**Background**

An assembly-machine builder pushes small parts along a track, one at a time. It needs a guided pneumatic cylinder, complete with pusher, speed setting and end-position signals, ready to bolt on. The maker is a machining firm for pneumatic components and builds 3,000 a year.

**Goals**

- Stroke 80 mm, never shorter and at most 1.5 mm longer.
- Push 48 N at 6 bar while carrying 2 kg, whose weight acts at the pushing face.
- Speed up to 0.8 m/s, set by hand for each direction.
- Stop itself at both ends, with impacts up to 0.07 J.
- Let the pusher turn no more than 0.15 degrees each way about the stroke.
- Report both end positions.

**Constraints**

- Room when retracted, without tubes and leads: 160 long, 90 wide, 45 mm high. Mass 0.9 kg at most.
- The unit hangs flat under a machine plate. Four holes, 19 mm across by 40 mm along, take M5 screws from the plate or M4 screws from below. The front pair has 9 mm centring sleeves.
- The track is 2 mm thick, with a slot 3 mm wide. Its underside lies 8 mm above the mounting plane. Parts are met 10.5 mm above that plane.
- Other tools must fit the same moving face: four M4 holes, 20 by 16 mm, with 7 mm centring sleeves in two diagonal holes.
- Air: 2 to 10 bar through 6 mm tube. The machine has the 5/2 valve and the dump valve.
- Signals: 24 V, PNP, three-pin M8 plugs to IEC 61076-2-104.
- Surroundings from -20 to 80 °C.
- The maker's small drills reach 30 mm deep. Assembly is bench work with hand tools.

# The design

## What the slide has to carry

Two loads matter. The first is 20 N of payload at the pushing face at full stroke. The second is a stalled push at 10 bar, met at the pusher's tip, well off the stroke axis. Seals and guides take their share too, so the piston must give clearly more than 48 N.

## Keeping the pusher upright

| Layout | Result |
|---|---|
| One 6 mm rod with flats | 0.04 mm of play across 6 mm is 0.38°; the limit is 0.15° |
| Cylinder beside a separate rail | Turns little, but needs two alignments on the plate and a floating coupling |
| Piston between two guide rods in one block | One part holds all three lines; chosen |

The guide rods stand 41 mm apart. With 0.065 mm of play they allow 0.065/41 rad, or 0.09° each way.

## A bore between the mounting screws

| Bore | Thrust at 6 bar | Result |
|---|---|---|
| 10 mm | 47 N | Below 48 N before friction |
| 12 mm | 68 N | Chosen |
| 16 mm | 121 N | Its 8 mm radius cuts the mounting holes, whose edges lie 7.4 mm from the axis |

The 6 mm piston rod leaves 51 N for the return. At 10 bar the push is 113 N.

The block is 60 x 28 x 118 mm. Below the axis come 6 mm of bore radius, 3 mm of wall and 5 mm of sensor slot. That makes 14 mm, mirrored above. The length is 80.6 mm of travel plus 37.4 mm for piston, magnet carrier, pads, caps and their retaining rings.

## Bushes as far apart as the rods allow

Ball bushes for 10 mm rods are commonly 19 mm outside. They would reach the block's side face, 9.5 mm from the rod's axis. PTFE-lined plain bushes need 14 and 12 mm seats.

Each rod runs in one bush flush with the front face and one ending 55 mm in. The extended rod ends at 56.4 mm, and its chamfer starts at 55.6 mm. A deeper bush needs a longer rod, which already stands 19 mm out of the rear when retracted; the room leaves 1 mm more.

At full stroke the pushing face is 102.6 mm ahead of the block, and the bush centres are 45 mm apart:

- Inner pair: (20 x 107.6 + 3.6 x 56)/45 = 52 N, with 3.6 N for the slide's own weight.
- Front pair: 52 + 23.6 = 76 N.
- Drag at friction 0.06: 0.06 x 128 = 7.7 N.
- Left for pushing: 68 - 7.7 - 6.5 (seals, estimated) = 54 N.

At 2 bar the return gives 17 N against 7.7 + 6.5 = 14.2 N of drag. With rods 15 mm shorter and bush centres 30 mm apart, the bushes would drag 11 N: the push would keep a thin 50 N, and the return would have 17 N against 17.5 N. The longer rods make the unit 159 mm long and cost about 20 g.

Two 10 mm rods bend about 0.06 mm under the payload. Rods of 8 mm would bend (10/8)⁴ = 2.4 times as much and leave less metal round their M4 threads.

## Three rods that don't fight

Three rods fixed rigidly to one plate would bind on a pitch error larger than their play. So only the first guide rod has a close, round seat in the yoke. A cotter locks its spigot. The second sits in a slot with 0.16 mm of float each way and is tightened once it has settled in its bushes. The piston rod is tightened last, through a clearance hole, and runs slack in its own bush.

The cotter's bore leaves 1 mm of yoke on either side, so the yoke is steel. The mass limit allows it.

## Stopping on two rubber pads

A pad 3 mm thick meets a cap at each end. Its stiffness is estimated at 400 N/mm, which takes NBR of about 90 Shore A; the model names no hardness yet, and it must be fixed before release. For 0.07 J plus 113 N of thrust, 200x² = 70 + 113x gives x = 0.9 mm and about 380 N. Metal would meet at 2.2 mm at the rear.

The slide weighs 0.371 kg. At 0.8 m/s it brings 0.12 J empty, for which 200x² = 119 + 113x gives x = 1.1 mm and leaves 1.1 mm before metal meets. Pads 2 mm thick, with about 600 N/mm, would leave only 0.35 mm. An outside shock absorber would spare the pads, but the unit must stop itself. Both pads are to be tested with the empty slide at 0.8 m/s.

The brief asks for 2 kg with the push and doesn't say whether it also rides at full speed. If it must, the 0.76 J of payload and slide needs stronger cushioning; the buyer is to be asked. Under payload the throttles must be set for 0.07 J: √(2 x 0.07/1.371) = 0.32 m/s with 1 kg, and 0.24 with 2 kg.

## Getting air under the guide rods

A level hole at axis height would run into a guide bore. The M5 ports therefore lie 5 mm above the slotted face. From each, a 2.5 mm passage climbs at 7° between guide bore and sensor slot, with about 0.8 mm of wall at the thinnest places. It is 28.5 mm deep, within the 30 mm drill reach. It opens into the cap seat, so the piston seal never crosses a hole's edge.

At 0.8 m/s the piston swallows 113 mm² x 0.8 m/s = 5.4 l/min, or 38 l/min of free air at 6 bar. The bought flow valves, one for each direction and set by hand, pass up to 95. They allow only -10 to 60 °C: the model that follows still lacks flow valves for the full temperature range, and that holds up its release.

## A pusher tip for a 3 mm slot

The tip is 2 mm wide and ends 11.5 mm above the mounting plane. Guide play lets it wander about 0.2 mm sideways at full stroke, against 0.5 mm of room. The 6 mm wide step below it stays 1 mm under the track. A stalled push of 113 N, 3.5 mm above the tip's root, gives 396/48 = 8 MPa there.

## Pieces, materials and processes

| Piece | Material | Process and what it asks |
|---|---|---|
| Housing | 6063-T6 | Extruded with bores and slots, then milled, honed, anodised |
| Yoke, pusher finger | C45 | Milled from flat bar in three set-ups; zinc plated, or hardened at the steps and blackened |
| Guide rods | 304 | Turned, ground, hard chromed; shoulder and spigot in one chucking |
| Piston rod | 303 | Turned and ground; flats milled |
| Piston, magnet carrier, caps | 6061-T6 | Turned; caps anodised |
| Cotter | 42CrMo4 | Turned in one chucking |
| Guide ring | Acetal | Moulded, parted at one end face |
| Buffer pads | NBR | Compression moulded, parted at one end face |

Bought: bushes, seals, O-rings, magnet, retaining rings, sleeves, screws, plugs, flow valves, sensors, marker tape and cable ties.

## Signals and leads

A ring magnet ahead of the piston trips one sensor at each end. Both sensors sit in T-slots on the lower face, and their leads leave at the rear. No lead moves with the stroke. Three ties hold the two leads together.

## Order of assembly and service

1. Press in the inner guide bushes, then the front ones, and size both with one mandrel.
2. Fit the end cap and its ring from the rear.
3. Build the piston on its rod and slide it in from the front. Add the bearing cap and ring.
4. Fix the first guide rod and cotter to the yoke. Insert the second rod, then the yoke.
5. With the slide home, tighten the second rod's screw, then the piston rod's.
6. Fit port plugs and valves. Put in the M4 mounting screw that the front sensor will cover, then the sensors.
7. Fit sleeves and finger, and tie the leads.

All of this is bench work with a hand press, ring pliers, keys, spanners and a screwdriver.

Either cap comes out after its retaining ring. At the front, the finger and the yoke come off first.

## Check against the brief

| Target | Verdict |
|---|---|
| Stroke 80, +1.5/-0 | 80.6 mm pad to pad, 81.1 with the pads pressed at 10 bar; the scatter of lengths is to be added up before release and tested |
| 48 N with 2 kg | 68 - 14.2 = 54 N by calculation; to be tested |
| 0.8 m/s | Met by estimate with the slide empty, whose 0.12 J takes 1.1 mm of the 2.2 mm before metal meets; to be tested. Under payload only 0.32 m/s with 1 kg and 0.24 with 2 kg, which stays open until the buyer answers |
| 0.07 J | 0.9 mm of pad travel by estimate; to be tested |
| Turn 0.15° | Met, 0.09° |
| Both ends reported | Each sensor's chip lies over the magnet's middle; the switching is to be tested |
| 160 x 90 x 45 mm | Met as drawn, 159 x 78.2 x 39.5; open until the new flow valves are chosen |
| 0.9 kg | 0.84 kg by estimate as drawn, 0.06 under the limit; open until the whole unit is weighed with the new flow valves |
| Mounting, tool face, track | Met: M5 holes at 19 x 40 mm, whose 4.2 mm core passes M4, with 9 mm sleeve seats in the front pair; four M4 holes at 20 x 16 mm, two with 7 mm sleeves; a 2 mm tip in the 3 mm slot, 11.5 mm high for parts at 10.5 |
| 2 to 10 bar, 6 mm tube | Met by the valves' rating, and by calculation for the return at 2 bar with 2 kg: 17 N against 14.2 N of drag; start at 2 bar to be tested |
| 24 V, PNP, M8 | Met by the bought sensors, PNP for 10 to 30 V, with three-pin M8 x 1 plugs to IEC 61076-2-104 |
| -20 to 80 °C | Missed: the cylinder is laid out for it, the flow valves allow -10 to 60; valves rated for -20 to 80 must replace them, and their size be checked against the room; the ratings of sensors and plugs are still to be checked |

Trade-offs that remain:

- The front sensor covers one mounting screw, so it comes out before the unit does.
- With tubes upward, the valve sockets rise 0.5 mm above the mounting plane. A wider plate needs the swivels turned.
- Mounted upside down, payload and tip force load the bushes the same way, and the push falls to about 50 N.
- There is no brake. Without air the slide is free.

design.py (build123d, millimetres) builds the pieces and their assembly, and ends with product, the parts list, where each made piece names the folder of its shop programs. Its other words: bodies: what moves as one, the first standing still; joins: how the copies of a body hold; joints: a tree, each at 0 in the pose drawn; holds_by: the pair that keeps a setting, or hand, or load; flexible: thin and springy; stops: copies that meet at the end of a range; cables: drawn only; order: each copy with the way it comes from, and how far; show: about six seconds of the product at work; stands: false if it is held, hung or bolted down; mounted: what a wall, door or bench holds; hosted: borne by the machine named in part_of; part_of: the larger machine; in_place: wound, tied or threaded where it sits; carries: the load of its use; yearly: how many are made in a year; spec: the ratings, loads, sizes and flows of such a product; drives: what moves each axis; tools: tool points with their payload; tolerances: datums, sizes and fits that matter, by piece. Part 1 of 2:

FILE: design.py
"""Guided pneumatic cylinder, bore 12, stroke 80, plain guide bearings, with flow valves, sensors and a pusher finger."""

from math import cos, radians, sin, sqrt, tan

from build123d import *


# ---- Standard threads and screws
PITCH = {3: 0.5, 4: 0.7, 5: 0.8}
TAP_DRILL = {3: 2.5, 4: 3.3, 5: 4.2}
CLEARANCE = {3: 3.4, 4: 4.5}
CAP_HEAD = {3: (5.5, 3, 2.5), 4: (7, 4, 3)}  # ISO 4762: head diameter, height, key
LOW_HEAD = (7, 2.8, 2.5)  # DIN 7984, M4
COUNTERBORE = {3: (6.5, 3.4), 4: (8, 4.4)}  # diameter, depth
SUNK_HEAD = 8.96  # ISO 10642, M4
BUTTON_HEAD = (7.6, 2.2, 2.5)  # ISO 7380, M4
POINT = tan(radians(31))  # length of a 118 degree drill point over its radius
BREAK = 0.3  # chamfer on mouths and edges
LEAD_ANGLE = 30  # of every lead-in that a seal passes
LEAD = 1 / tan(radians(LEAD_ANGLE))  # its length over its rise

# ---- The axis
BORE, STROKE = 12, 80
OVERTRAVEL = 0.6
TRAVEL = STROKE + OVERTRAVEL  # from pad to pad
GUIDE_X = 20.5
YOKE_GAP = 3

# ---- Housing: x across, y from the front face, z from the slotted face
LENGTH, WIDTH, HEIGHT, CORNER_R = 118, 60, 28, 1
AXIS_Z = HEIGHT / 2
CHANNEL_W, CHANNEL_DEPTH = 7.5, 0.6
SLOT_X, SLOT_MOUTH, SLOT_W, SLOT_LIP, SLOT_DEPTH, SLOT_R = 5, 5.1, 6.5, 1.6, 5, 0.3  # T-slots for type 8 sensors
GUIDE_HOLE, BUSH_SEAT, BUSH_LEAD = 11, 14, 0.5  # the front bush has a seat and a shoulder of its own
INNER_SEAT, INNER_SEAT_DEPTH, GREASE_ROOM = 12, 55, 12.6  # the inner bush passes clear through the grease room to its seat
CAP_MOUTH, CAP_MOUTH_DEPTH = 16, 3.2  # the O-ring, 14.8 across at most, passes the ring groove untouched
RING_GROOVE, RING_GROOVE_W, RING_LAND, RING_T = 16.8, 1.1, 1.2, 1  # groove to DIN 472 for a 16 mm bore
CAP_SEAT, CAP_SEAT_LEAD, FRONT_SEAT_DEPTH, REAR_SEAT_DEPTH = 14, 15, 13, 10.5  # air enters at the seat's inner end, clear of all seals
BORE_LEAD = 13  # mouth of the piston seal's lead-in
MOUNT_X, MOUNT_YS, MOUNT_THREAD, MOUNT_THREAD_DEPTH = 9.5, (21, 61), 5, 10  # the M5 core is also the clearance for an M4 screw from behind
CENTRING, CENTRING_DEPTH = 9, 2.1  # 9 H7, for ZBH-9 centring sleeves
MOUNT_BORE, MOUNT_BORE_DEPTH = 7.5, 9.4  # M4 heads lie below the sensor slots
PORT, PORT_YS, PORT_Z = 5, (11.5, 109), 5  # M5 air ports
PORT_THREAD_DEPTH, PORT_DEPTH = 5, 6.5
PASSAGE, PASSAGE_ANGLE, PASSAGE_Z, PASSAGE_DEPTH = 2.5, 7, 4.4, 28.5  # from the side face, through the port, between guide bore and sensor slot
SPARE_X, SPARE_THREAD_DEPTH, SPARE_DEPTH = -13.5, 6.3, 7.6  # second pair of M5 ports

# ---- Caps, from the outer face inward
CAP_D, CAP_L, CAP_EDGE = 13.96, 4.9, 0.2
RIM_D, RIM_T = 15.9, 0.8  # air holds the rim against its ring, 0.2 off the shoulder; a reversed cap stands out and takes no ring
CAP_GROOVE, CAP_GROOVE_AT, CAP_GROOVE_W = 11.6, 2.1, 2  # for an O-ring 11.5 x 1.5
NOSE_D, BEARING_CAP_L = 11, 8.9
WIPER_MOUTH, ROD_CLEAR = 7.6, 6.4
ROD_SEAL_GROOVE, ROD_SEAL_AT, ROD_SEAL_W = 9.4, 0.9, 3.15
ROD_BUSH_D, ROD_BUSH_L = 8, 4  # wrapped bush to ISO 3547
BUSH_TIGHT = 0.04  # of every bush in its seat

# ---- Piston, from its front face; the magnet rides ahead of it, where the rear sensor reaches it
PISTON_D, PISTON_L, PISTON_GROOVE_W = 11.5, 9.2, 2.5
SEAL_GROOVE, SEAL_GROOVE_AT = 7.6, 0.8
GUIDE_GROOVE, GUIDE_GROOVE_AT = 10, 4.1
STATIC_RECESS, STATIC_RECESS_DEPTH = 5.8, 1.8  # for an O-ring 4 x 1
PILOT, PILOT_DEPTH = 4.2, 3.4  # centres piston and carrier on the rod
PISTON_FLATS, PISTON_FLATS_L = 10, 1.8
GUIDE_RING_D, GUIDE_RING_W, GUIDE_RING_GAP = 11.8, 2.3, 1.2
MAGNET_D, MAGNET_BORE, MAGNET_L = 11, 8, 3
HUB_D, HUB_L, FLANGE_D, FLANGE_L = 7.9, 3.2, 11.3, 0.8  # magnet carrier
CARRIER_L = FLANGE_L + HUB_L
PAD_D, PAD_BORE, PAD_T, PAD_SPIGOT_L = 10, 5.8, 3, 0.8
PAD_CHANNELS, PAD_CHANNEL_W, PAD_CHANNEL_DEPTH = 4, 1.4, 0.6  # they let air onto the whole piston at the stroke's end

# ---- Rods
ROD, ROD_D = 6, 5.96  # nominal, as ground: slack in its bush, so that the guide rods alone set the slide's line
ROD_THREAD, ROD_THREAD_DEPTH, ROD_DRILL_DEPTH = 3, 7, 8.5
ROD_FLATS, ROD_FLATS_L = 5, 5.8  # they end in ramps for the rod seal's lips
STUD, STUD_L, STUD_RELIEF, STUD_RELIEF_W = 4, 13.9, 3, 1.1
JOURNAL_D, JOURNAL_L, JOURNAL_LEAD = 4.17, 7, 0.15  # the stud's plain part
GUIDE, GUIDE_D, GUIDE_L, GUIDE_CHAMFER = 10, 9.94, 140, 0.8  # ground size; 0.01 of chrome makes it 9.96, with 0.04 to 0.065 of play
SPIGOT, SPIGOT_D, SPIGOT_L = 8, 7.97, 5.8
GUIDE_THREAD_DEPTH, GUIDE_DRILL_DEPTH = 10, 11.5
BUSH_L = 10  # lined with PTFE and greased: 2 kg at full stroke drags about 8 N

# ---- Yoke: z from the tool face toward the housing, y up
YOKE_W, YOKE_H, YOKE_T, YOKE_R, YOKE_EDGE = 58, 26, 10, 1.2, 0.4
SCREW = 4  # thread of the guide rod, cotter and finger screws
SPIGOT_SEAT_DEPTH = 6.1
FLOAT, FLOAT_BORE, FLOAT_BORE_DEPTH = 0.3, 8.2, 2.3  # the second rod's seat is a slot, longer by FLOAT, under a flat-bearing screw
ROD_RECESS, ROD_RECESS_DEPTH = 6.5, 2
COTTER_Y, COTTER_BORE = 7, 8  # on the valves' side; the far end is plain
COTTER_BORE_DEPTH, COTTER_THREAD_DEPTH, COTTER_DRILL_DEPTH = 8, 14.7, 15.8
COTTER_D, COTTER_HOLE, COTTER_BACK, COTTER_L = 7.9, 4.2, 4.9, 3.4  # its back is measured from the rod's axis
TOOL_PITCH_X, TOOL_PITCH_Y = 20, 16  # four M4 holes
SLEEVE, SLEEVE_DEPTH = 7, 1.6  # recesses for ZBH-7 centring sleeves
TOOL_HOLES = [(x * TOOL_PITCH_X / 2, y * TOOL_PITCH_Y / 2) for x, y in ((1, 1), (-1, -1), (-1, 1), (1, -1))]
SLEEVE_HOLES = TOOL_HOLES[:2]

# ---- Pusher finger: z from its front face, y up from the cylinder's axis
FINGER_T, FINGER_LIP, FINGER_LIP_GAP = 9, 3, 0.3
FINGER_STEPS = ((15, 14.7), (6, 17), (3, 21), (1, 25.5))  # half width, top
FINGER_ROOT_R, FINGER_CORNER_R, FINGER_LIP_R, FINGER_TIP_EDGE = 0.5, 1, 1.5, 0.6
DIMPLE_D, DIMPLE_X, DIMPLE_Z = 1.8, 13, 5.3  # in the ledge on the valves' side

# ---- Flow valve: z out of the port, x along the tube socket
VALVE_LEANS = (8, -10)  # the swivels turn freely; both lean toward the middle
WASHER_D, WASHER_T, SWIVEL_W, SWIVEL_L = 8, 0.8, 9.8, 10.2
HEAD_Z, SOCKET_Z = WASHER_T + SWIVEL_L, WASHER_T + SWIVEL_L / 2
VALVE_HEX, VALVE_HEX_TOP, VALVE_TOP = 9, 16.6, 18.2
NECK_D, NECK_L, SOCKET_D, SOCKET_L, TUBE_BORE = 9.5, 10.6, 10.4, 20.2, 6.1  # push-in socket for 6 mm tube
RELEASE_D, RELEASE_AT, RELEASE_TOP = 11.3, 21, 23
MARKER_AT, MARKER_L = 12.3, 6.3
VALVE_STUD_L, SHANK_D, SWIVEL_BORE = 3.5, 7, 7.1
WAIST_D, WAIST_AT, WAIST_L = 5, 2.7, 5.9
BOLT_GROOVE, BOLT_GROOVES, BOLT_GROOVE_W = 5.5, (1.1, 8.9), 1.3
CROSS_HOLES = ((3.2, 0.9), (6.2, 1.8))  # z, diameter: past the lip seal, and through the throttle
SEAT_D, SEAT_Z, CHAMBER_D, FINE_THREAD, FINE_THREAD_Z = 2, 5.2, 3.2, 4, (12.2, 17.5)
NEEDLE_L, NEEDLE_THREAD_AT, NEEDLE_SEAL_AT, NEEDLE_GROOVE = 11.8, 9.2, 5.2, 1.9
NEEDLE_PITCH, NEEDLE_TURNS, NEEDLE_OPEN, NEEDLE_SHUT_Z = 0.25, 10, 7, 3.2
NEEDLE_Z = NEEDLE_SHUT_Z + NEEDLE_OPEN * NEEDLE_PITCH
TUBE_STOP, TUBE_SEAL_AT, TUBE_SEAL_L, TUBE_SEAL_D, SLEEVE_BORE, BARB_AT = 8, 11.5, 2, 8.4, 7.6, 17  # inside the socket

# ---- Sensors: z from the tip toward the lead, y into the slot
SENSOR_L, SENSOR_W, SENSOR_H = 22, 5.8, 3.2
SENSOR_SCREW_AT, SENSOR_LAMP_AT, SENSOR_LEAD_DEPTH = 15.5, 10.5, 2.5
SENSOR_THREAD, SENSOR_PITCH, SENSOR_SHANK, SENSOR_RECESS_DEPTH = 2, 0.4, (2.1, 4.6), 2.4  # depths in the slot
SENSOR_CHIP_AT, SENSOR_TRANSISTOR_AT = 3.5, 7.5  # the chip is the switching point
SENSOR_Z = SLOT_DEPTH - SENSOR_H / 2
LEAD_D = 2.8

# ---- Plugs, M8 x 1, three pins to IEC 61076-2-104: z from the tip
PLUG_L, NUT_D, NUT_AT, NUT_L, PLUG_CORE = 36.5, 10.2, 7, 7, 5.6
KNURL_TEETH, KNURL_DEPTH, KNURL_TWIST = 24, 0.18, 45
PIN_PLACES, PIN_D, PIN_AT, PIN_L = ((1.7, 0), (-1.7, 0), (0, 1.7)), 1, 1.5, 9
PLUG_LEAD_DEPTH = 6
PLUGS = (((-153.5, 138.3, NUT_D / 2), -21.5), ((-150.5, 124, NUT_D / 2), -16))  # tip, heading from +x

# ---- Cable ties: middle, run of the leads, side on which the front sensor's lead lies, turn of the head
TIE_W, TIE_T, TIE_HEAD, TIE_HEAD_AT, TIE_HEAD_R, TIE_CUT = 2.5, 0.8, (3.2, 3.8, 4.2), 40, 1.2, 0.6
TIES = (((11, 134, 38.5), (-1, -0.4, 0.1), (-0.4, 1, 0.3), (0, 180, 0)),
        ((-38, 112, 31.5), (-1, -0.55, -0.27), (0.45, -1, 0.35), (0, 0, 180)),
        ((-82, 103.7, 13.7), (-1, 0.17, -0.4), (0, 1, 0.85), (180, 0, 0)))

# ---- Places along the stroke, retracted
CAP_Y = RING_LAND + RING_T
CARRIER_Y = CAP_Y + BEARING_CAP_L + TRAVEL + PAD_T
MAGNET_Y = CARRIER_Y + FLANGE_L
PISTON_Y = CARRIER_Y + CARRIER_L
TOOL_Y = -YOKE_GAP - YOKE_T
ROD_Y = -YOKE_GAP - ROD_RECESS_DEPTH
ROD_L = CARRIER_Y - ROD_Y
# x, y: each sensor's chip lies over the magnet's middle, the first one extended and the second retracted
SENSOR_TIPS = [(x, MAGNET_Y + MAGNET_L / 2 - out - SENSOR_CHIP_AT) for x, out in ((SLOT_X, TRAVEL), (-SLOT_X, 0))]


def half_section(*points):
    """An outline of (radius, z) points, to be revolved about Z."""
    with BuildSketch(Plane.XZ) as section:
        Polygon(*points, align=None)
    return section.sketch


def band(inner, outer, start, length):
    """The half section of a ring or a groove."""
    return half_section((inner / 2, start), (outer / 2, start), (outer / 2, start + length), (inner / 2, start + length))


def drilled(d, depth):
    """Half outline of a blind hole that ends in the drill's point."""
    return [(d / 2, depth), (0, depth + POINT * d / 2)]


def tapped_hole(size, thread_depth, drill_depth, flat=False):
    """The room of a chamfered, blind tapped hole along +Z."""
    r, core = size / 2, TAP_DRILL[size]
    floor = [(core / 2, drill_depth), (0, drill_depth)] if flat else drilled(core, drill_depth)
    with BuildPart() as hole:
        revolve(half_section((0, 0), (r + 0.2, 0), (r, 0.2), (r, thread_depth), (core / 2, thread_depth), *floor), Axis.Z)
    return hole.part


def seat(d, depth, lead=BREAK):
    """The room of a flat-bottomed seat with a lead-in, along +Z."""
    with BuildPart() as hole:
        revolve(half_section((0, 0), (d / 2 + lead, 0), (d / 2, lead), (d / 2, depth), (0, depth)), Axis.Z)
    return hole.part


def lead_in(mouth, d, at):
    """Half outline of the cone from a mouth at this depth down to the bore d."""
    return [(mouth / 2, at), (d / 2, at + LEAD * (mouth - d) / 2)]


def cap_seat(depth):
    """The room at one end of the bore: mouth with ring groove, cap seat, and the lead-ins for O-ring and piston seal."""
    into_bore = lead_in(BORE_LEAD, BORE, depth)
    with BuildPart() as room:
        revolve(half_section((0, 0), *lead_in(CAP_MOUTH + 2 * BREAK, CAP_MOUTH, 0), (CAP_MOUTH / 2, CAP_MOUTH_DEPTH), *lead_in(CAP_SEAT_LEAD, CAP_SEAT, CAP_MOUTH_DEPTH),
                             (CAP_SEAT / 2, depth), *into_bore, (0, into_bore[1][1])), Axis.Z)
        revolve(band(BORE, RING_GROOVE, RING_LAND, RING_GROOVE_W), Axis.Z)
    return room.part


GREASE_ROOM_DEPTH = INNER_SEAT_DEPTH - BUSH_L - LEAD * (GREASE_ROOM - INNER_SEAT) / 2


def bush_seats():
    """The stepped room for one guide rod's two bushes."""
    with BuildPart() as room:
        add(seat(BUSH_SEAT, BUSH_L, BUSH_LEAD))
        revolve(half_section((0, 0), (GREASE_ROOM / 2, 0), *lead_in(GREASE_ROOM, INNER_SEAT, GREASE_ROOM_DEPTH), (INNER_SEAT / 2, INNER_SEAT_DEPTH), (0, INNER_SEAT_DEPTH)), Axis.Z)
    return room.part


def housing_outline():
    """The extruded section without its three holes: x across, y up."""
    with BuildSketch() as outline:
        with Locations((0, AXIS_Z)):
            RectangleRounded(WIDTH, HEIGHT, CORNER_R)
        with Locations((0, HEIGHT)):
            Rectangle(CHANNEL_W, 2 * CHANNEL_DEPTH, mode=Mode.SUBTRACT)
        with Locations((-SLOT_X, 0), (SLOT_X, 0)):
            Rectangle(SLOT_MOUTH, 2 * SLOT_LIP, mode=Mode.SUBTRACT)
            with Locations((0, (SLOT_LIP + SLOT_DEPTH) / 2)):
                Rectangle(SLOT_W, SLOT_DEPTH - SLOT_LIP, mode=Mode.SUBTRACT)
        fillet([v for v in outline.vertices() if abs(v.X) < SLOT_X + SLOT_W and v.Y < AXIS_Z], SLOT_R)
    return outline.sketch


def facing(origin, way):
    """A place whose Z points the given way."""
    return Location(Plane(origin, z_dir=way))


PASSAGE_WAY = (cos(radians(PASSAGE_ANGLE)), 0, sin(radians(PASSAGE_ANGLE)))
PASSAGE_STARTS = [(-WIDTH / 2, y, PASSAGE_Z) for y in PORT_YS]
MOUNT_HOLES = [(x, y) for y in MOUNT_YS for x in (-MOUNT_X, MOUNT_X)]


def make_housing():
    with BuildPart() as housing:
        with BuildSketch(Plane.XZ):
            add(housing_outline())
            with Locations((0, AXIS_Z)):
                Circle(BORE / 2, mode=Mode.SUBTRACT)
                with Locations((-GUIDE_X, 0), (GUIDE_X, 0)):
                    Circle(GUIDE_HOLE / 2, mode=Mode.SUBTRACT)
        extrude(amount=-LENGTH)
        # Seats for the caps and the guide bushes
        with Locations(facing((0, 0, AXIS_Z), (0, 1, 0))):
            add(cap_seat(FRONT_SEAT_DEPTH), mode=Mode.SUBTRACT)
        with Locations(facing((0, LENGTH, AXIS_Z), (0, -1, 0))):
            add(cap_seat(REAR_SEAT_DEPTH), mode=Mode.SUBTRACT)
        with Locations([facing((x, 0, AXIS_Z), (0, 1, 0)) for x in (-GUIDE_X, GUIDE_X)]):
            add(bush_seats(), mode=Mode.SUBTRACT)
        # Mounting holes: M5 from the mounting face, M4 clearance from the slotted face
        with Locations([facing((x, y, HEIGHT), (0, 0, -1)) for x, y in MOUNT_HOLES]):
            add(tapped_hole(MOUNT_THREAD, MOUNT_THREAD_DEPTH, HEIGHT), mode=Mode.SUBTRACT)
        with Locations([facing((x, y, HEIGHT), (0, 0, -1)) for x, y in MOUNT_HOLES[:2]]):
            add(seat(CENTRING, CENTRING_DEPTH), mode=Mode.SUBTRACT)
        with Locations(MOUNT_HOLES):
            Cylinder(MOUNT_BORE / 2, 2 * MOUNT_BORE_DEPTH, mode=Mode.SUBTRACT)
        # Air: side ports, spare ports, and the passages to the two ends of the bore
        with Locations([facing((-WIDTH / 2, y, PORT_Z), (1, 0, 0)) for y in PORT_YS]):
            add(tapped_hole(PORT, PORT_THREAD_DEPTH, PORT_DEPTH, flat=True), mode=Mode.SUBTRACT)
        with Locations([(SPARE_X, y) for y in PORT_YS]):
            add(tapped_hole(PORT, SPARE_THREAD_DEPTH, SPARE_DEPTH, flat=True), mode=Mode.SUBTRACT)
        with Locations([facing(start, PASSAGE_WAY) for start in PASSAGE_STARTS]):
            Cylinder(PASSAGE / 2, PASSAGE_DEPTH, align=(Align.CENTER, Align.CENTER, Align.MIN), mode=Mode.SUBTRACT)
    return housing.part


def make_yoke():
    with BuildPart() as yoke:
        with BuildSketch():
            RectangleRounded(YOKE_W, YOKE_H, YOKE_R)
        extrude(amount=YOKE_T)
        chamfer(yoke.edges().filter_by(Plane.XY), YOKE_EDGE)
        # First guide rod: a bored seat behind, a countersunk screw in front
        with Locations(facing((GUIDE_X, 0, YOKE_T), (0, 0, -1))):
            add(seat(SPIGOT, SPIGOT_SEAT_DEPTH), mode=Mode.SUBTRACT)
        with Locations(facing((GUIDE_X, 0, 0), (0, 0, -1))):
            CounterSinkHole(CLEARANCE[SCREW] / 2, SUNK_HEAD / 2, YOKE_T, 90)
        # Second guide rod: a slot along the pitch, in which it takes the line of its bushes
        with BuildSketch(Plane.XY.offset(YOKE_T)), Locations((-GUIDE_X, 0)):
            SlotCenterToCenter(FLOAT, SPIGOT)
        extrude(amount=-SPIGOT_SEAT_DEPTH, mode=Mode.SUBTRACT)
        chamfer(yoke.edges(Select.LAST).group_by(Axis.Z)[-1], BREAK)
        with Locations(facing((-GUIDE_X, 0, 0), (0, 0, -1))):
            CounterBoreHole(CLEARANCE[SCREW] / 2, FLOAT_BORE / 2, FLOAT_BORE_DEPTH, YOKE_T)
        # Piston rod: loose in its recess, so that it finds its own line
        with Locations(facing((0, 0, YOKE_T), (0, 0, -1))):
            add(seat(ROD_RECESS, ROD_RECESS_DEPTH), mode=Mode.SUBTRACT)
        with Locations(facing((0, 0, 0), (0, 0, -1))):
            CounterBoreHole(CLEARANCE[ROD_THREAD] / 2, COUNTERBORE[ROD_THREAD][0] / 2, COUNTERBORE[ROD_THREAD][1], YOKE_T)
        # Tool face
        with Locations(TOOL_HOLES):
            Hole(SCREW / 2, YOKE_T)
        with Locations(SLEEVE_HOLES):
            add(seat(SLEEVE, SLEEVE_DEPTH), mode=Mode.SUBTRACT)
        # The first rod's cotter hole, in the narrow end
        with Locations(facing((YOKE_W / 2, COTTER_Y, YOKE_T / 2), (-1, 0, 0))):
            add(seat(COTTER_BORE, COTTER_BORE_DEPTH, 0.1), mode=Mode.SUBTRACT)
            add(tapped_hole(SCREW, COTTER_THREAD_DEPTH, COTTER_DRILL_DEPTH, flat=True), mode=Mode.SUBTRACT)
    return yoke.part


def make_guide_rod():
    s, r, end = SPIGOT_D / 2, GUIDE_D / 2, SPIGOT_L + GUIDE_L
    with BuildPart() as rod:
        revolve(half_section((0, 0), (s - BREAK, 0), (s, BREAK), (s, SPIGOT_L), (r, SPIGOT_L), (r, end - GUIDE_CHAMFER), (r - GUIDE_CHAMFER, end), (0, end)), Axis.Z)
        add(tapped_hole(SCREW, GUIDE_THREAD_DEPTH, GUIDE_DRILL_DEPTH), mode=Mode.SUBTRACT)
    return rod.part


# The cotter's cove follows the guide rod's spigot: radius at its nose, and the place where it runs out
COTTER_NOSE = COTTER_Y - sqrt((SPIGOT_D / 2) ** 2 - (COTTER_BACK - COTTER_L) ** 2)
COTTER_LAND = COTTER_BACK - sqrt((SPIGOT_D / 2) ** 2 - (COTTER_Y - COTTER_D / 2) ** 2)


def make_cotter():
    """Its screw wedges it on the first guide rod's spigot, which then can neither turn nor rock in its seat."""
    with BuildPart() as cotter:
        with BuildSketch(Plane.XZ):
            add(band(COTTER_HOLE, COTTER_D, 0, COTTER_L).rotate(Axis.X, -90))
            with Locations((COTTER_Y, COTTER_BACK)):
                Circle(SPIGOT_D / 2, mode=Mode.SUBTRACT)
        revolve(axis=Axis.Z)
    return cotter.part


def make_piston_rod():
    r, s, relief, end = ROD_D / 2, JOURNAL_D / 2, ROD_L + JOURNAL_L, ROD_L + STUD_L
    with BuildPart() as rod:
        revolve(half_section((0, 0), (r - 0.4, 0), (r, 0.7), (r, ROD_L), (s, ROD_L), (s, relief - JOURNAL_LEAD * LEAD), (s - JOURNAL_LEAD, relief), (STUD_RELIEF / 2, relief),
                             (STUD_RELIEF / 2, relief + STUD_RELIEF_W), (STUD / 2, relief + STUD_RELIEF_W), (STUD / 2, end - 0.5), (STUD / 2 - 0.5, end), (0, end)), Axis.Z)
        add(tapped_hole(ROD_THREAD, ROD_THREAD_DEPTH, ROD_DRILL_DEPTH), mode=Mode.SUBTRACT)
        with BuildSketch(Plane.YZ):
            Polygon((ROD_FLATS / 2, 0), (ROD_FLATS / 2 + 1, 0), (ROD_FLATS / 2 + 1, ROD_FLATS_L + LEAD), (ROD_FLATS / 2, ROD_FLATS_L), align=None)
            mirror(about=Plane.YZ)
        extrude(amount=ROD, both=True, mode=Mode.SUBTRACT)
    return rod.part


def make_piston():
    """Screwed on the rod with thread lock, it clamps the magnet carrier on the rod's shoulder."""
    with BuildPart() as piston:
        revolve(band(STUD, PISTON_D, 0, PISTON_L), Axis.Z)
        chamfer(piston.edges().filter_by(GeomType.CIRCLE).group_by(SortBy.RADIUS)[-1], BREAK)
        revolve(band(STUD, ROD, PISTON_L, PAD_SPIGOT_L), Axis.Z)
        revolve(band(SEAL_GROOVE, BORE, SEAL_GROOVE_AT, PISTON_GROOVE_W), Axis.Z, mode=Mode.SUBTRACT)
        revolve(band(GUIDE_GROOVE, BORE, GUIDE_GROOVE_AT, PISTON_GROOVE_W), Axis.Z, mode=Mode.SUBTRACT)
        revolve(half_section((0, 0), *lead_in(STATIC_RECESS + 2 * BREAK, STATIC_RECESS, 0), (STATIC_RECESS / 2, STATIC_RECESS_DEPTH),
                             (PILOT / 2, STATIC_RECESS_DEPTH), (PILOT / 2, PILOT_DEPTH), (0, PILOT_DEPTH)), Axis.Z, mode=Mode.SUBTRACT)
        with Locations((0, 0, PISTON_L)), GridLocations(1, PISTON_FLATS + BORE, 1, 2):
            Box(BORE, BORE, 2 * PISTON_FLATS_L, mode=Mode.SUBTRACT)
    return piston.part


def make_magnet_carrier():
    """Its flange backs the front pad, and traps the magnet against the piston."""
    bore, hub = PILOT / 2, HUB_D / 2
    with BuildPart() as carrier:
        revolve(half_section((bore + BREAK, 0), (FLANGE_D / 2, 0), (FLANGE_D / 2, FLANGE_L), (hub, FLANGE_L), (hub, CARRIER_L - 0.2), (hub - 0.2, CARRIER_L),
                             (bore, CARRIER_L), (bore, BREAK)), Axis.Z)
    return carrier.part


def make_guide_ring():
    with BuildPart() as ring:
        revolve(band(GUIDE_GROOVE, GUIDE_RING_D, 0, GUIDE_RING_W), Axis.Z)
        with Locations((BORE / 2, 0)):
            Box(BORE / 2, GUIDE_RING_GAP, 2 * GUIDE_RING_W, mode=Mode.SUBTRACT)
    return ring.part


def make_buffer_pad():
    with BuildPart() as pad:
        revolve(band(PAD_BORE, PAD_D, 0, PAD_T), Axis.Z)
        with Locations((0, 0, PAD_T)), PolarLocations((PAD_BORE + PAD_D) / 4, PAD_CHANNELS):
            Box(PAD_D / 2, PAD_CHANNEL_W, 2 * PAD_CHANNEL_DEPTH, mode=Mode.SUBTRACT)
    return pad.part


def cap_disc():
    """What both caps share: the disc with its rim and O-ring groove."""
    r, rim = CAP_D / 2, RIM_D / 2
    with BuildPart() as cap:
        revolve(half_section((0, 0), (rim - CAP_EDGE, 0), (rim, CAP_EDGE), (rim, RIM_T), (r, RIM_T), (r, CAP_L - BREAK), (r - BREAK, CAP_L), (0, CAP_L)), Axis.Z)
        revolve(band(CAP_GROOVE, CAP_SEAT, CAP_GROOVE_AT, CAP_GROOVE_W), Axis.Z, mode=Mode.SUBTRACT)
    return cap.part


def make_end_cap():
    """Its plain inner face backs the whole rear pad."""
    with BuildPart() as cap:
        add(cap_disc())
    return cap.part


def make_bearing_cap():
    with BuildPart() as cap:
        add(cap_disc())
        Cylinder(NOSE_D / 2, BEARING_CAP_L, align=(Align.CENTER, Align.CENTER, Align.MIN))
        chamfer(cap.edges().group_by(Axis.Z)[-1], BREAK)
        Hole(ROD_CLEAR / 2, BEARING_CAP_L)
        add(seat(WIPER_MOUTH, ROD_SEAL_AT), mode=Mode.SUBTRACT)
        revolve(band(ROD, ROD_SEAL_GROOVE, ROD_SEAL_AT, ROD_SEAL_W), Axis.Z, mode=Mode.SUBTRACT)
        with Locations(facing((0, 0, BEARING_CAP_L), (0, 0, -1))):
            add(seat(ROD_BUSH_D, ROD_BUSH_L), mode=Mode.SUBTRACT)
    return cap.part


def make_pusher_finger():
    with BuildPart() as finger:
        with BuildSketch() as profile:
            for half, top in FINGER_STEPS:
                with Locations((0, -YOKE_H / 2)):
                    Rectangle(2 * half, top + YOKE_H / 2, align=(Align.CENTER, Align.MIN))
            corners = lambda places: [v for v in profile.vertices() if (round(abs(v.X), 1), round(v.Y, 1)) in places]
            fillet(corners([(upper[0], lower[1]) for lower, upper in zip(FINGER_STEPS, FINGER_STEPS[1:])]), FINGER_ROOT_R)
            fillet(corners(FINGER_STEPS[:1]), FINGER_CORNER_R)
            chamfer(corners(FINGER_STEPS[1:]), BREAK)
        extrude(amount=FINGER_T + FINGER_LIP)
        with BuildSketch(Plane.XZ) as plan:
            Rectangle(2 * FINGER_STEPS[0][0], FINGER_T + FINGER_LIP, align=(Align.CENTER, Align.MIN))
            fillet(plan.vertices().group_by(Axis.Y)[-1], FINGER_LIP_R)
        extrude(amount=YOKE_H, both=True, mode=Mode.INTERSECT)
        with BuildSketch(Plane.YZ) as side:
            with Locations((FINGER_STEPS[-1][1], 0)):
                Rectangle(2 * YOKE_H, FINGER_T + FINGER_LIP, align=(Align.MAX, Align.MIN))
            chamfer(side.vertices().group_by(Axis.X)[-1], FINGER_TIP_EDGE)
        extrude(amount=YOKE_W, both=True, mode=Mode.INTERSECT)
        with Locations(facing((DIMPLE_X, FINGER_STEPS[0][1], DIMPLE_Z), (0, -1, 0))):
            Cone(DIMPLE_D / 2, 0, DIMPLE_D / 2, align=(Align.CENTER, Align.CENTER, Align.MIN), mode=Mode.SUBTRACT)
        # Rebate for the yoke, which leaves the lip
        with Locations((0, YOKE_H / 2 + FINGER_LIP_GAP, FINGER_T)):
            Box(YOKE_W, 2 * YOKE_H, FINGER_LIP, align=(Align.CENTER, Align.MAX, Align.MIN), mode=Mode.SUBTRACT)
        with Locations([facing((x, y, 0), (0, 0, -1)) for x, y in SLEEVE_HOLES]):
            CounterBoreHole(CLEARANCE[SCREW] / 2, COUNTERBORE[SCREW][0] / 2, COUNTERBORE[SCREW][1], FINGER_T)
        with Locations([facing((x, y, FINGER_T), (0, 0, -1)) for x, y in SLEEVE_HOLES]):
            add(seat(SLEEVE, SLEEVE_DEPTH), mode=Mode.SUBTRACT)
    return finger.part


# ---- Standard parts


def hexagon(across_flats, z=0):
    with BuildSketch(Plane.XY.offset(z)) as key:
        RegularPolygon(across_flats / 2, 6, major_radius=False)
    return key.sketch


def make_cap_screw(size, length, form=None):
    (head, top, key), r, tip = form or CAP_HEAD[size], size / 2, 0.12 * size
    with BuildPart() as screw:
        revolve(half_section((0, -length), (r - tip, -length), (r, tip - length), (r, 0), (head / 2, 0), (head / 2, top - 0.1 * size), (head / 2 - 0.1 * size, top), (0, top)), Axis.Z)
        extrude(hexagon(key, top), -0.55 * size, mode=Mode.SUBTRACT)
    return screw.part


def make_guide_rod_screw():
    r, length = SCREW / 2, 12
    with BuildPart() as screw:
        revolve(half_section((0, -length), (r - 0.4, -length), (r, 0.4 - length), (r, r - SUNK_HEAD / 2), (SUNK_HEAD / 2, 0), (0, 0)), Axis.Z)
        extrude(hexagon(2.5), -1.8, mode=Mode.SUBTRACT)
    return screw.part


def make_button_screw():
    (head, top, key), r, length = BUTTON_HEAD, SCREW / 2, 10
    with BuildPart() as screw:
        with BuildSketch(Plane.XZ):
            with BuildLine():
                Polyline((1.55, top), (0, top), (0, -length), (r - 0.45, -length), (r, 0.45 - length), (r, 0), (head / 2, 0), (head / 2, 0.35))
                RadiusArc((head / 2, 0.35), (1.55, top), -4.4)
            make_face()
        revolve(axis=Axis.Z)
        extrude(hexagon(key, top), -1.4, mode=Mode.SUBTRACT)
    return screw.part


def make_port_plug():
    r, length = PORT / 2, 5
    with BuildPart() as plug:
        revolve(half_section((0, -length), (r - 0.6, -length), (r, 0.6 - length), (r, 0), (0, 0)), Axis.Z)
        extrude(hexagon(2.5), -2, mode=Mode.SUBTRACT)
    return plug.part


def make_o_ring(bore, cord):
    with BuildPart() as ring:
        Torus((bore + cord) / 2, cord / 2)
    return ring.part


def make_ring(bore, outside, length, edge=0):
    """A plain bought ring: bush, magnet, sleeve, washer or seal."""
    with BuildPart() as ring:
        revolve(band(bore, outside, 0, length), Axis.Z)
        if edge:
            chamfer(ring.edges().filter_by(GeomType.CIRCLE).group_by(SortBy.RADIUS)[-1], edge)
    return ring.part


def make_retaining_ring():
    """DIN 472, 16 x 1, as it sits in its groove."""
    with BuildPart() as ring:
        with BuildSketch():
            Circle(RING_GROOVE / 2)
            with Locations((0, 0.4)):
                Circle(6.8, mode=Mode.SUBTRACT)
            with PolarLocations(6.4, 2, 65, 100):
                Circle(1.8)
                Circle(0.85, mode=Mode.SUBTRACT)
            with Locations((0, 7)):
                Rectangle(2.4, 4, mode=Mode.SUBTRACT)
        extrude(amount=RING_T)
    return ring.part


def make_piston_seal():
    """Double-acting, with a waist that springs; drawn free."""
    with BuildPart() as seal:
        revolve(half_section((3.75, -0.6), (4.2, -1.1), (4.7, -1.1), (5.1, -0.6), (5.6, -1), (6.25, -0.4), (6.25, 0.4), (5.6, 1), (5.1, 0.6), (4.7, 1.1), (4.2, 1.1), (3.75, 0.6)), Axis.Z)
    return seal.part


def make_rod_seal():
    """Two lips toward the air and a wiper lip outward; drawn free."""
    with BuildPart() as seal:
        revolve(half_section((2.9, -0.8), (3.3, -0.8), (3.7, 0), (4.7, 0), (4.7, 1.3), (4.9, 2.6), (4.4, 2.9), (3.85, 1.6), (3.3, 2.9), (2.8, 2.6), (3.1, 1.2), (3.1, 0)), Axis.Z)
    return seal.part


# ---- One-way flow control valve, a bought unit

SOCKET = Plane((0, 0, SOCKET_Z), x_dir=(0, 1, 0), z_dir=(1, 0, 0))


def make_valve_bolt():
    stud, shank, head, seat_r, chamber, fine = PORT / 2, SHANK_D / 2, SWIVEL_W / 2, SEAT_D / 2, CHAMBER_D / 2, FINE_THREAD / 2
    with BuildPart() as bolt:
        revolve(half_section((0, -VALVE_STUD_L), (stud - 0.5, -VALVE_STUD_L), (stud, 0.5 - VALVE_STUD_L), (stud, WASHER_T), (shank, WASHER_T), (shank, HEAD_Z), (head, HEAD_Z),
                             (head, VALVE_HEX_TOP - 0.8), (4, VALVE_HEX_TOP + 0.4), (3, VALVE_HEX_TOP + 0.6), (2.4, VALVE_TOP), (0, VALVE_TOP)), Axis.Z)
        with Locations((0, 0, HEAD_Z + 1)), PolarLocations(VALVE_HEX / 2, 6, 30):
            Box(2, VALVE_HEX, VALVE_TOP, align=(Align.MIN, Align.CENTER, Align.MIN), mode=Mode.SUBTRACT)
        revolve(band(WAIST_D, SWIVEL_W, WAIST_AT, WAIST_L), Axis.Z, mode=Mode.SUBTRACT)
        for z in BOLT_GROOVES:
            revolve(band(BOLT_GROOVE, SWIVEL_W, z, BOLT_GROOVE_W), Axis.Z, mode=Mode.SUBTRACT)
        # Through hole, seat, needle chamber, fine thread and the rim that keeps the needle in
        start, end = FINE_THREAD_Z
        revolve(half_section((0, -VALVE_STUD_L), (seat_r, -VALVE_STUD_L), (seat_r, SEAT_Z), (chamber, SEAT_Z), (chamber, start), (fine, start), (fine, end),
                             (chamber, end), (chamber, VALVE_TOP), (0, VALVE_TOP)), Axis.Z, mode=Mode.SUBTRACT)
        for z, d in CROSS_HOLES:
            with Locations((0, 0, z)):
                Cylinder(d / 2, SWIVEL_W, rotation=(0, 90, 0), mode=Mode.SUBTRACT)
    return bolt.part


def make_valve_swivel():
    r, neck, tube, recess, mouth = SOCKET_D / 2, NECK_D / 2, TUBE_BORE / 2, TUBE_SEAL_D / 2, SLEEVE_BORE / 2
    with BuildPart() as socket:
        revolve(half_section((0, 4), (neck, 4), (neck, NECK_L), (r, NECK_L + 0.6), (r, SOCKET_L - 0.4), (r - 0.4, SOCKET_L), (0, SOCKET_L)), Axis.Z)
    with BuildPart() as tube_way:
        revolve(half_section((0, 0), (1.1, 0), (1.1, TUBE_STOP), (tube, TUBE_STOP), (tube, TUBE_SEAL_AT), (recess, TUBE_SEAL_AT), (recess, BARB_AT),
                             (mouth, BARB_AT), (mouth, SOCKET_L), (0, SOCKET_L)), Axis.Z)
    with BuildPart() as swivel:
        with BuildSketch(Plane.XY.offset(WASHER_T)):
            Circle(SWIVEL_W / 2)
            Rectangle(SWIVEL_W / 2, SWIVEL_W, align=(Align.MIN, Align.CENTER))
        extrude(amount=SWIVEL_L)
        with Locations(SOCKET):
            add(socket.part)
            add(tube_way.part, mode=Mode.SUBTRACT)
        Hole(SWIVEL_BORE / 2, VALVE_TOP)
    return swivel.part


def make_valve_needle():
    land, fine = CHAMBER_D / 2 - 0.05, FINE_THREAD / 2
    with BuildPart() as needle:
        revolve(half_section((0, 0), (0.6, 0), (1.15, 2.75), (1.15, 4.3), (land, 4.3), (land, NEEDLE_THREAD_AT), (fine, NEEDLE_THREAD_AT), (fine, NEEDLE_L), (0, NEEDLE_L)), Axis.Z)
        revolve(band(NEEDLE_GROOVE, FINE_THREAD, NEEDLE_SEAL_AT - 0.55, 1.1), Axis.Z, mode=Mode.SUBTRACT)
        with Locations((0, 0, NEEDLE_L)):
            Box(0.6, FINE_THREAD, 2, mode=Mode.SUBTRACT)
    return needle.part


def make_valve_lip_seal():
    """Supply air folds the lip in and passes; exhaust air presses it shut."""
    with BuildPart() as seal:
        revolve(half_section((2.45, 4), (2.9, 4), (3.3, 3.3), (3.65, 3.5), (3.05, 4.8), (2.45, 4.8)), Axis.Z)
    return seal.part


def make_grab_ring():
    """Its edge leans inward and bites the tube."""
    rim = TUBE_SEAL_D / 2
    with BuildPart() as ring:
        revolve(half_section((2.8, 0), (3, 0), (3.7, 0.7), (rim - 0.2, 0.7), (rim - 0.2, 0), (rim, 0), (rim, 0.9), (3.6, 0.9), (2.8, 0.15)), Axis.Z)
    return ring.part


def make_release_ring():
    r, hole, sleeve = RELEASE_D / 2, TUBE_BORE / 2, SLEEVE_BORE / 2
    with BuildPart() as ring:
        revolve(half_section((hole, BARB_AT - 2.5), (sleeve - 0.3, BARB_AT - 2.5), (sleeve + 0.35, BARB_AT), (sleeve, BARB_AT), (sleeve, RELEASE_AT), (r, RELEASE_AT),
                             (r, RELEASE_TOP - 0.5), (r - 0.5, RELEASE_TOP), (hole + 0.3, RELEASE_TOP), (hole, RELEASE_TOP - 0.4)), Axis.Z)
    return ring.part


# ---- Slot sensor with lead and M8 plug, a bought unit


def make_sensor_board():
    """The potted board with its magnetoresistive chip, switching transistor and lamp."""
    with BuildPart() as board:
        with Locations((0, 0, 6.5)):
            Box(3.6, 0.5, 11)
        with Locations((0, 0.65, SENSOR_CHIP_AT), (0, 0.65, SENSOR_TRANSISTOR_AT)):
            Box(1.6, 0.8, 2.9)
        with Locations((0, -0.45, SENSOR_LAMP_AT)):
            Box(0.8, 0.4, 1.6)
    return board.part


def make_sensor_window():
    with BuildPart() as window:
        with BuildSketch(Plane.XZ.offset(0.65)), Locations((0, SENSOR_LAMP_AT)):
            Circle(1)
        extrude(amount=SENSOR_H / 2 - 0.65)
    return window.part


SENSOR_SCREW = Plane((0, -SENSOR_Z, SENSOR_SCREW_AT), x_dir=(1, 0, 0), z_dir=(0, 1, 0))  # z is the depth in the slot


def make_sensor_sleeve():
    """The brass thread for the clamp screw, moulded in by its collar."""
    with BuildPart() as sleeve:
        revolve(band(SENSOR_THREAD, 3, SENSOR_RECESS_DEPTH, SLOT_DEPTH - SENSOR_RECESS_DEPTH - 0.1), Axis.Z)
        revolve(band(SENSOR_THREAD, 4, SENSOR_Z - 0.3, 0.6), Axis.Z)
    return sleeve.part


def make_sensor():
    with BuildPart() as sensor:
        with BuildSketch():
            SlotOverall(SENSOR_W, SENSOR_H)
        extrude(amount=SENSOR_L)
        chamfer(sensor.edges().group_by(Axis.Z)[0], 0.4)
        with Locations(SENSOR_SCREW):
            Cylinder(SENSOR_W / 2 + 0.2, 2 * SENSOR_RECESS_DEPTH, mode=Mode.SUBTRACT)
            Hole(SENSOR_THREAD / 2, SLOT_DEPTH)
            add(make_sensor_sleeve(), mode=Mode.SUBTRACT)
        with Locations((0, 0, SENSOR_L)):
            Hole(LEAD_D / 2 + 0.05, SENSOR_LEAD_DEPTH)
        add([make_sensor_board(), make_sensor_window()], mode=Mode.SUBTRACT)
    return sensor.part


def make_sensor_screw():
    """Backed out, its cone bears under both lips and presses the sensor on the slot's floor."""
    cone = SLOT_MOUTH / 2 - SLOT_LIP + SLOT_R * (2 - sqrt(2))  # radius less depth, where it touches the lips
    r, (under, tip) = SENSOR_THREAD / 2, SENSOR_SHANK
    with BuildPart() as screw:
        revolve(half_section((0, 0.8), (cone + 0.8, 0.8), (cone + 1.8, 1.8), (cone + 1.8, under), (r, under), (r, tip), (0, tip)), Axis.Z)
        Box(0.5, 3, 2 * 1.4, mode=Mode.SUBTRACT)
    return screw.part


def make_plug_pin():
    with BuildPart() as pin:
        Cylinder(PIN_D / 2, PIN_L, align=(Align.CENTER, Align.CENTER, Align.MIN))
        with Locations((0, 0, PIN_L - 1.5)):
            Cylinder(0.8, 1)  # collar, moulded in
    return pin.part


def make_plug():
    grip, core = NUT_AT + NUT_L, PLUG_CORE / 2
    with BuildPart() as plug:
        revolve(half_section((0, NUT_AT), (core, NUT_AT), (core, grip), (4.4, grip), (4.4, 19), (3.7, 29.5), (3.1, 29.8), (3.1, 30.3), (3.5, 30.6), (3.4, 32), (2.9, 32.3),
                             (2.9, 32.8), (3.3, 33.1), (3.2, 34.3), (2.9, 34.6), (3.8, 35.2), (3.8, 36), (3.3, PLUG_L), (0, PLUG_L)), Axis.Z)
        with Locations((0, 0, PLUG_L)):
            Hole(LEAD_D / 2 + 0.05, PLUG_LEAD_DEPTH)
        with Locations([(x, y, PIN_AT) for x, y in PIN_PLACES]):
            add(make_plug_pin(), mode=Mode.SUBTRACT)
    return plug.part


def make_plug_nut():
    r, end = NUT_D / 2, NUT_AT + NUT_L
    crests = [point for z in range(2, NUT_AT) for point in ((3.5, z - 0.4), (4, z), (4, z + 0.15))]  # the M8 x 1 thread as rings
    with BuildSketch() as star:
        Polygon(*[Vector(r - KNURL_DEPTH * (k % 2), 0).rotate(Axis.Z, 180 * k / KNURL_TEETH) for k in range(2 * KNURL_TEETH)], align=None)
    hands = [Solid.extrude_linear_with_rotation(star.sketch.face(), (0, 0, 0), (0, 0, NUT_L - 1.4), hand * KNURL_TWIST) for hand in (1, -1)]
    with BuildPart() as nut:
        with Locations((0, 0, NUT_AT + 0.7)):
            add(hands[0])
            add(hands[1], rotation=(0, 0, 5), mode=Mode.INTERSECT)
        revolve(half_section((0, 0), (3.3, 0), (3.6, 0.3), (3.6, 1), *crests, (3.6, NUT_AT - 0.4), (3.6, NUT_AT), (4.1, NUT_AT), (r - 0.4, NUT_AT + 0.5), (r - 0.4, end - 0.3), (4.3, end), (0, end)), Axis.Z)
        Hole(PLUG_CORE / 2, end)
    return nut.part


def make_cable_tie():
    """Drawn tight round two leads that lie side by side along X, its tail cut off."""
    with BuildPart() as tie:
        head = Pos(LEAD_D / 2, 0) * Rot(Z=TIE_HEAD_AT) * Pos(LEAD_D / 2 + TIE_HEAD[0] / 2 + 0.1, 0)
        with Locations(head):
            Box(*TIE_HEAD)
        fillet(tie.edges(), TIE_HEAD_R)
        with Locations(head * Pos(TIE_HEAD[0] / 2, 0)):
            Box(2 * TIE_CUT, TIE_T + 0.2, TIE_W + 0.2, mode=Mode.SUBTRACT)  # the slot in which the tail ends
        with BuildSketch():
            SlotOverall(2 * LEAD_D + 2 * TIE_T, LEAD_D + 2 * TIE_T)
            SlotOverall(2 * LEAD_D, LEAD_D, mode=Mode.SUBTRACT)
        extrude(amount=TIE_W / 2, both=True)
    return tie.part


# ---- Places


def along(y, x=0, z=AXIS_Z):
    """Z along the stroke toward the rear, Y up."""
    return Location(Plane((x, y, z), x_dir=(-1, 0, 0), z_dir=(0, 1, 0)))


def run(heading):
    return Vector(cos(radians(heading)), sin(radians(heading)))


FLIP = Rot(180, 0, 0)
SIDES = (-GUIDE_X, GUIDE_X)
YOKE_AT, FINGER_AT = along(TOOL_Y), along(TOOL_Y - FINGER_T)
CAPS_AT = (along(CAP_Y), along(LENGTH - CAP_Y) * FLIP)
COTTER_AT = facing((-GUIDE_X - COTTER_BACK, TOOL_Y + YOKE_T / 2, AXIS_Z + COTTER_Y), (1, 0, 0))
VALVES_AT = [Location(Plane((-WIDTH / 2, y, PORT_Z), x_dir=(0, sin(radians(lean)), cos(radians(lean))), z_dir=(-1, 0, 0))) for y, lean in zip(PORT_YS, VALVE_LEANS)]
SENSORS_AT = [along(y, x, SENSOR_Z) for x, y in SENSOR_TIPS]
PLUGS_AT = [facing(tip, run(heading)) for tip, heading in PLUGS]
TIES_AT = [Plane(at, x_dir=Vector(way).cross(Vector(side)).cross(Vector(way)), z_dir=way) for at, way, side, _ in TIES]


def lead(k, loop, between, tail):
    """The lead of sensor k: along its slot, round its loop, through the three ties and into its plug."""
    (x, tip), (plug, heading) = SENSOR_TIPS[k], PLUGS[k]
    start = [(Vector(x, y, SENSOR_Z), Vector(0, 1, 0)) for y in (tip + SENSOR_L - SENSOR_LEAD_DEPTH, LENGTH + 1)]
    ties = [(tie.from_local_coords(((0.5 - k) * LEAD_D, 0, 0)), tie.z_dir) for tie in TIES_AT]
    end = [(Vector(plug) + run(heading) * z, -run(heading)) for z in (PLUG_L + 1, PLUG_L - PLUG_LEAD_DEPTH)]
    free = lambda points: [(Vector(p), None) for p in points]
    path = [*start, *free(loop), ties[0], *free(between[:2]), ties[1], *free(between[2:]), ties[2], *free(tail), *end]
    ways = [way or (path[i + 1][0] - at).normalized() + (at - path[i - 1][0]).normalized() for i, (at, way) in enumerate(path)]
    return {"d": LEAD_D, "finish": "black rubber", "through": [["housing", list(at), list(way.normalized())] for (at, _), way in zip(path, ways)]}

if __name__ == "__main__":
    guide_rod, buffer_pad = make_guide_rod(), make_buffer_pad()
    guide_bush, inner_guide_bush = make_ring(GUIDE, BUSH_SEAT + BUSH_TIGHT, BUSH_L, BREAK), make_ring(GUIDE, INNER_SEAT + BUSH_TIGHT, BUSH_L, 0.2)
    cap_o_ring, retaining_ring, port_plug = make_o_ring(11.5, 1.5), make_retaining_ring(), make_port_plug()
    finger_screw, centring_sleeve = make_cap_screw(SCREW, 12), make_ring(5.3, SLEEVE - 0.02, 3, 0.3)
    valve_bolt, valve_swivel, valve_needle, release_ring = make_valve_bolt(), make_valve_swivel(), make_valve_needle(), make_release_ring()
    valve_washer, valve_o_ring, needle_o_ring, valve_lip_seal = make_ring(PORT, WASHER_D, WASHER_T), make_o_ring(BOLT_GROOVE, 1), make_o_ring(NEEDLE_GROOVE, 0.8), make_valve_lip_seal()
    tube_seal, grab_ring, marker_tape = make_ring(5.6, TUBE_SEAL_D, TUBE_SEAL_L), make_grab_ring(), make_ring(SOCKET_D + 0.04, SOCKET_D + 0.4, MARKER_L)
    sensor, sensor_sleeve, sensor_screw, sensor_board, sensor_window = make_sensor(), make_sensor_sleeve(), make_sensor_screw(), make_sensor_board(), make_sensor_window()
    plug, plug_nut, plug_pin, cable_tie = make_plug(), make_plug_nut(), make_plug_pin(), make_cable_tie()
    assembly = Compound(children=[
        Location() * make_housing(),  # Housing-1
        *[along(INNER_SEAT_DEPTH - BUSH_L, x) * inner_guide_bush for x in SIDES],  # Inner guide bush
        *[along(0, x) * guide_bush for x in SIDES],  # Guide bush
        CAPS_AT[0] * make_bearing_cap(),  # Bearing cap-1
        CAPS_AT[0] * Pos(Z=BEARING_CAP_L - ROD_BUSH_L) * make_ring(ROD, ROD_BUSH_D + BUSH_TIGHT, ROD_BUSH_L, 0.3),  # Rod bush-1
        CAPS_AT[0] * Pos(Z=ROD_SEAL_AT) * make_rod_seal(),  # Rod seal-1
        CAPS_AT[1] * make_end_cap(),  # End cap-1
        *[at * Pos(Z=CAP_GROOVE_AT + CAP_GROOVE_W / 2) * cap_o_ring for at in CAPS_AT],  # Cap O-ring
        *[at * Pos(Z=-RING_T) * retaining_ring for at in CAPS_AT],  # Retaining ring
        *[Pos(SPARE_X, y, 0.1) * FLIP * port_plug for y in PORT_YS],  # Port plug, thread sealant
        along(ROD_Y) * make_piston_rod(),  # Piston rod-1
        along(PISTON_Y) * make_piston(),  # Piston-1
        along(PISTON_Y + GUIDE_GROOVE_AT + (PISTON_GROOVE_W - GUIDE_RING_W) / 2) * Rot(Z=90) * make_guide_ring(),  # Guide ring-1
        along(PISTON_Y + SEAL_GROOVE_AT + PISTON_GROOVE_W / 2) * make_piston_seal(),  # Piston seal-1
        along(PISTON_Y + STATIC_RECESS_DEPTH - 0.65) * make_o_ring(STUD, 1),  # Piston O-ring-1
        along(MAGNET_Y) * make_ring(MAGNET_BORE, MAGNET_D, MAGNET_L),  # Magnet ring-1
        along(CARRIER_Y) * make_magnet_carrier(),  # Magnet carrier-1
        *[at * buffer_pad for at in (along(CARRIER_Y) * FLIP, along(PISTON_Y + PISTON_L))],  # Buffer pad
        YOKE_AT * make_yoke(),  # Yoke-1
        *[along(-YOKE_GAP - SPIGOT_L, x) * guide_rod for x in SIDES],  # Guide rod
        along(TOOL_Y, -GUIDE_X) * FLIP * make_guide_rod_screw(),  # Guide rod screw, thread lock-1
        along(TOOL_Y + FLOAT_BORE_DEPTH, GUIDE_X) * FLIP * make_button_screw(),  # Second rod screw, thread lock-1
        COTTER_AT * make_cotter(),  # Cotter-1
        COTTER_AT * FLIP * make_cap_screw(SCREW, 10, LOW_HEAD),  # Cotter screw, thread lock-1
        YOKE_AT * Pos(Z=COUNTERBORE[ROD_THREAD][1]) * FLIP * make_cap_screw(ROD_THREAD, 10),  # Piston rod screw, thread lock-1
        *[YOKE_AT * Pos(x, y, SLEEVE_DEPTH) * FLIP * centring_sleeve for x, y in SLEEVE_HOLES],  # Centring sleeve
        FINGER_AT * make_pusher_finger(),  # Pusher finger-1
        *[FINGER_AT * Pos(x, y, COUNTERBORE[SCREW][1]) * FLIP * finger_screw for x, y in SLEEVE_HOLES],  # Pusher screw, thread lock
        Pos(*MOUNT_HOLES[1], MOUNT_BORE_DEPTH) * FLIP * make_cap_screw(SCREW, 25),  # Mounting screw-1
        *[at * valve_bolt for at in VALVES_AT],  # Valve bolt
        *[at * valve_washer for at in VALVES_AT],  # Valve washer
        *[at * valve_swivel for at in VALVES_AT],  # Valve swivel
        *[at * Pos(Z=z + BOLT_GROOVE_W / 2) * valve_o_ring for at in VALVES_AT for z in BOLT_GROOVES],  # Valve O-ring
        *[at * valve_lip_seal for at in VALVES_AT],  # Valve lip seal
        *[at * Pos(Z=NEEDLE_Z) * valve_needle for at in VALVES_AT],  # Valve needle
        *[at * Pos(Z=NEEDLE_Z + NEEDLE_SEAL_AT) * needle_o_ring for at in VALVES_AT],  # Needle O-ring
        *[at * SOCKET.location * Pos(Z=TUBE_SEAL_AT) * tube_seal for at in VALVES_AT],  # Tube seal
        *[at * SOCKET.location * Pos(Z=TUBE_SEAL_AT + TUBE_SEAL_L) * grab_ring for at in VALVES_AT],  # Grab ring
        *[at * SOCKET.location * release_ring for at in VALVES_AT],  # Release ring
        *[at * SOCKET.location * Pos(Z=MARKER_AT) * marker_tape for at in VALVES_AT],  # Marker tape
        *[at * sensor for at in SENSORS_AT],  # Sensor
        *[at * sensor_board for at in SENSORS_AT],  # Sensor board
        *[at * sensor_window for at in SENSORS_AT],  # Sensor window
        *[at * SENSOR_SCREW.location * sensor_sleeve for at in SENSORS_AT],  # Sensor sleeve
        *[at * SENSOR_SCREW.location * sensor_screw for at in SENSORS_AT],  # Sensor screw
        *[at * plug for at in PLUGS_AT],  # Plug
        *[at * plug_nut for at in PLUGS_AT],  # Plug nut
        *[at * Pos(x, y, PIN_AT) * plug_pin for at in PLUGS_AT for x, y in PIN_PLACES],  # Plug pin
        *[at.location * Rot(*tie[3]) * cable_tie for at, tie in zip(TIES_AT, TIES)],  # Cable tie
    ])


def thread(male, d, pitch, start, end):
    return {"male": male, "d": d, "pitch": pitch, "from": [0, 0, start], "to": [0, 0, end]}


VALVE = "one-way flow control valve GRLA-M5-QS-6, exhaust throttling, 0.2 to 10 bar, 0 to 95 l/min"
SENSOR = "magnetic proximity sensor for T-slot 8, PNP, 10 to 30 V 100 mA, IP65, with 0.3 m lead"
PLUG = "moulded plug M8 x 1, 3 pins, 30 V 3 A"
SWIVEL_PARTS = ("Valve swivel", "Tube seal", "Grab ring", "Release ring")
VALVE_PARTS = ("Valve bolt", "Valve washer", "Valve lip seal", "Valve needle", "Needle O-ring", *SWIVEL_PARTS)
SENSOR_PARTS = ("Sensor", "Sensor board", "Sensor window", "Sensor sleeve", "Sensor screw")
FRONT, REAR, BELOW, LEFT, RIGHT = [0, -1, 0], [0, 1, 0], [0, 0, -1], [-1, 0, 0], [1, 0, 0]
pair = lambda name: [f"{name}-1", f"{name}-2"]
both_ends = lambda depth: (depth, LENGTH - depth)
fit = lambda d, z, size, **more: {"at": [d / 2, 0, z], "size": size, **more}  # a diameter of a turned piece

product = {
    "name": "Guided pneumatic cylinder DFM-12-80, bore 12, stroke 80",
    "yearly": 3000,
    "pieces": {
        "Housing": {"folder": "housing", "material": "aluminium 6063-T6", "finish": "anodised aluminium"},
        "Yoke": {"folder": "yoke", "material": "steel C45", "finish": "zinc steel"},
        "Guide rod": {"folder": "guide_rod", "material": "stainless steel 304", "finish": "chrome"},
        "Cotter": {"folder": "cotter", "material": "alloy steel 42CrMo4", "finish": "blackened steel"},
        "Piston rod": {"folder": "piston_rod", "material": "stainless steel 303", "finish": "stainless steel", "threads": [thread(True, STUD, PITCH[STUD], ROD_L + JOURNAL_L + STUD_RELIEF_W, ROD_L + STUD_L)]},
        "Piston": {"folder": "piston", "material": "aluminium 6061-T6", "finish": "aluminium", "threads": [thread(False, STUD, PITCH[STUD], PILOT_DEPTH, PISTON_L + PAD_SPIGOT_L)]},
        "Magnet carrier": {"folder": "magnet_carrier", "material": "aluminium 6061-T6", "finish": "aluminium"},
        "Guide ring": {"folder": "guide_ring", "material": "acetal (POM)", "finish": "white plastic", "flexible": True},
        "Buffer pad": {"folder": "buffer_pad", "material": "rubber NBR", "finish": "black rubber"},
        "Bearing cap": {"folder": "bearing_cap", "material": "aluminium 6061-T6", "finish": "anodised aluminium"},
        "End cap": {"folder": "end_cap", "material": "aluminium 6061-T6", "finish": "anodised aluminium"},
        "Pusher finger": {"folder": "pusher_finger", "material": "steel C45", "finish": "blackened steel"},
        "Guide bush": {"bought": "plain bush 10x14x10, bronze lined with PTFE", "material": "phosphor bronze", "finish": "bronze", "grams": 6},
        "Inner guide bush": {"bought": "wrapped plain bush ISO 3547 10x12x10, bronze and PTFE", "material": "phosphor bronze", "finish": "bronze", "grams": 2.7},
        "Rod bush": {"bought": "wrapped plain bush ISO 3547 6x8x4, bronze and PTFE", "material": "phosphor bronze", "finish": "bronze", "grams": 0.7},
        "Rod seal": {"bought": "pneumatic rod seal with wiper 6x9.4x3, polyurethane", "material": "TPU", "finish": "#2aa198 plastic", "grams": 0.2},
        "Piston seal": {"bought": "double-acting pneumatic piston seal 12x7.6x2.2, polyurethane", "material": "TPU", "finish": "#2aa198 plastic", "grams": 0.2},
        "Cap O-ring": {"bought": "ORING 11.5x1.5", "material": "rubber NBR"},
        "Piston O-ring": {"bought": "ORING 4x1", "material": "rubber NBR"},
        "Magnet ring": {"bought": "ring magnet 11x8x3, bonded NdFeB, axial", "finish": "dark grey plastic", "grams": 0.8},
        "Retaining ring": {"bought": "retaining ring for bores DIN 472 16x1", "material": "spring steel", "finish": "blackened steel", "flexible": True, "grams": 0.6},
        "Centring sleeve": {"bought": "centring sleeve ZBH-7, 7x5.3x3", "material": "stainless steel 303", "finish": "stainless steel", "grams": 0.4},
        "Port plug, thread sealant": {"bought": "ISO4026 M5x5"},
        "Guide rod screw, thread lock": {"bought": "ISO10642 M4x12"},
        "Second rod screw, thread lock": {"bought": "ISO7380 M4x10"},
        "Cotter screw, thread lock": {"bought": "low head socket screw DIN 7984 M4x10, 8.8", "material": "bolt steel 23MnB4", "finish": "zinc steel", "grams": 1.5, "threads": [thread(True, SCREW, PITCH[SCREW], 0, -10)]},
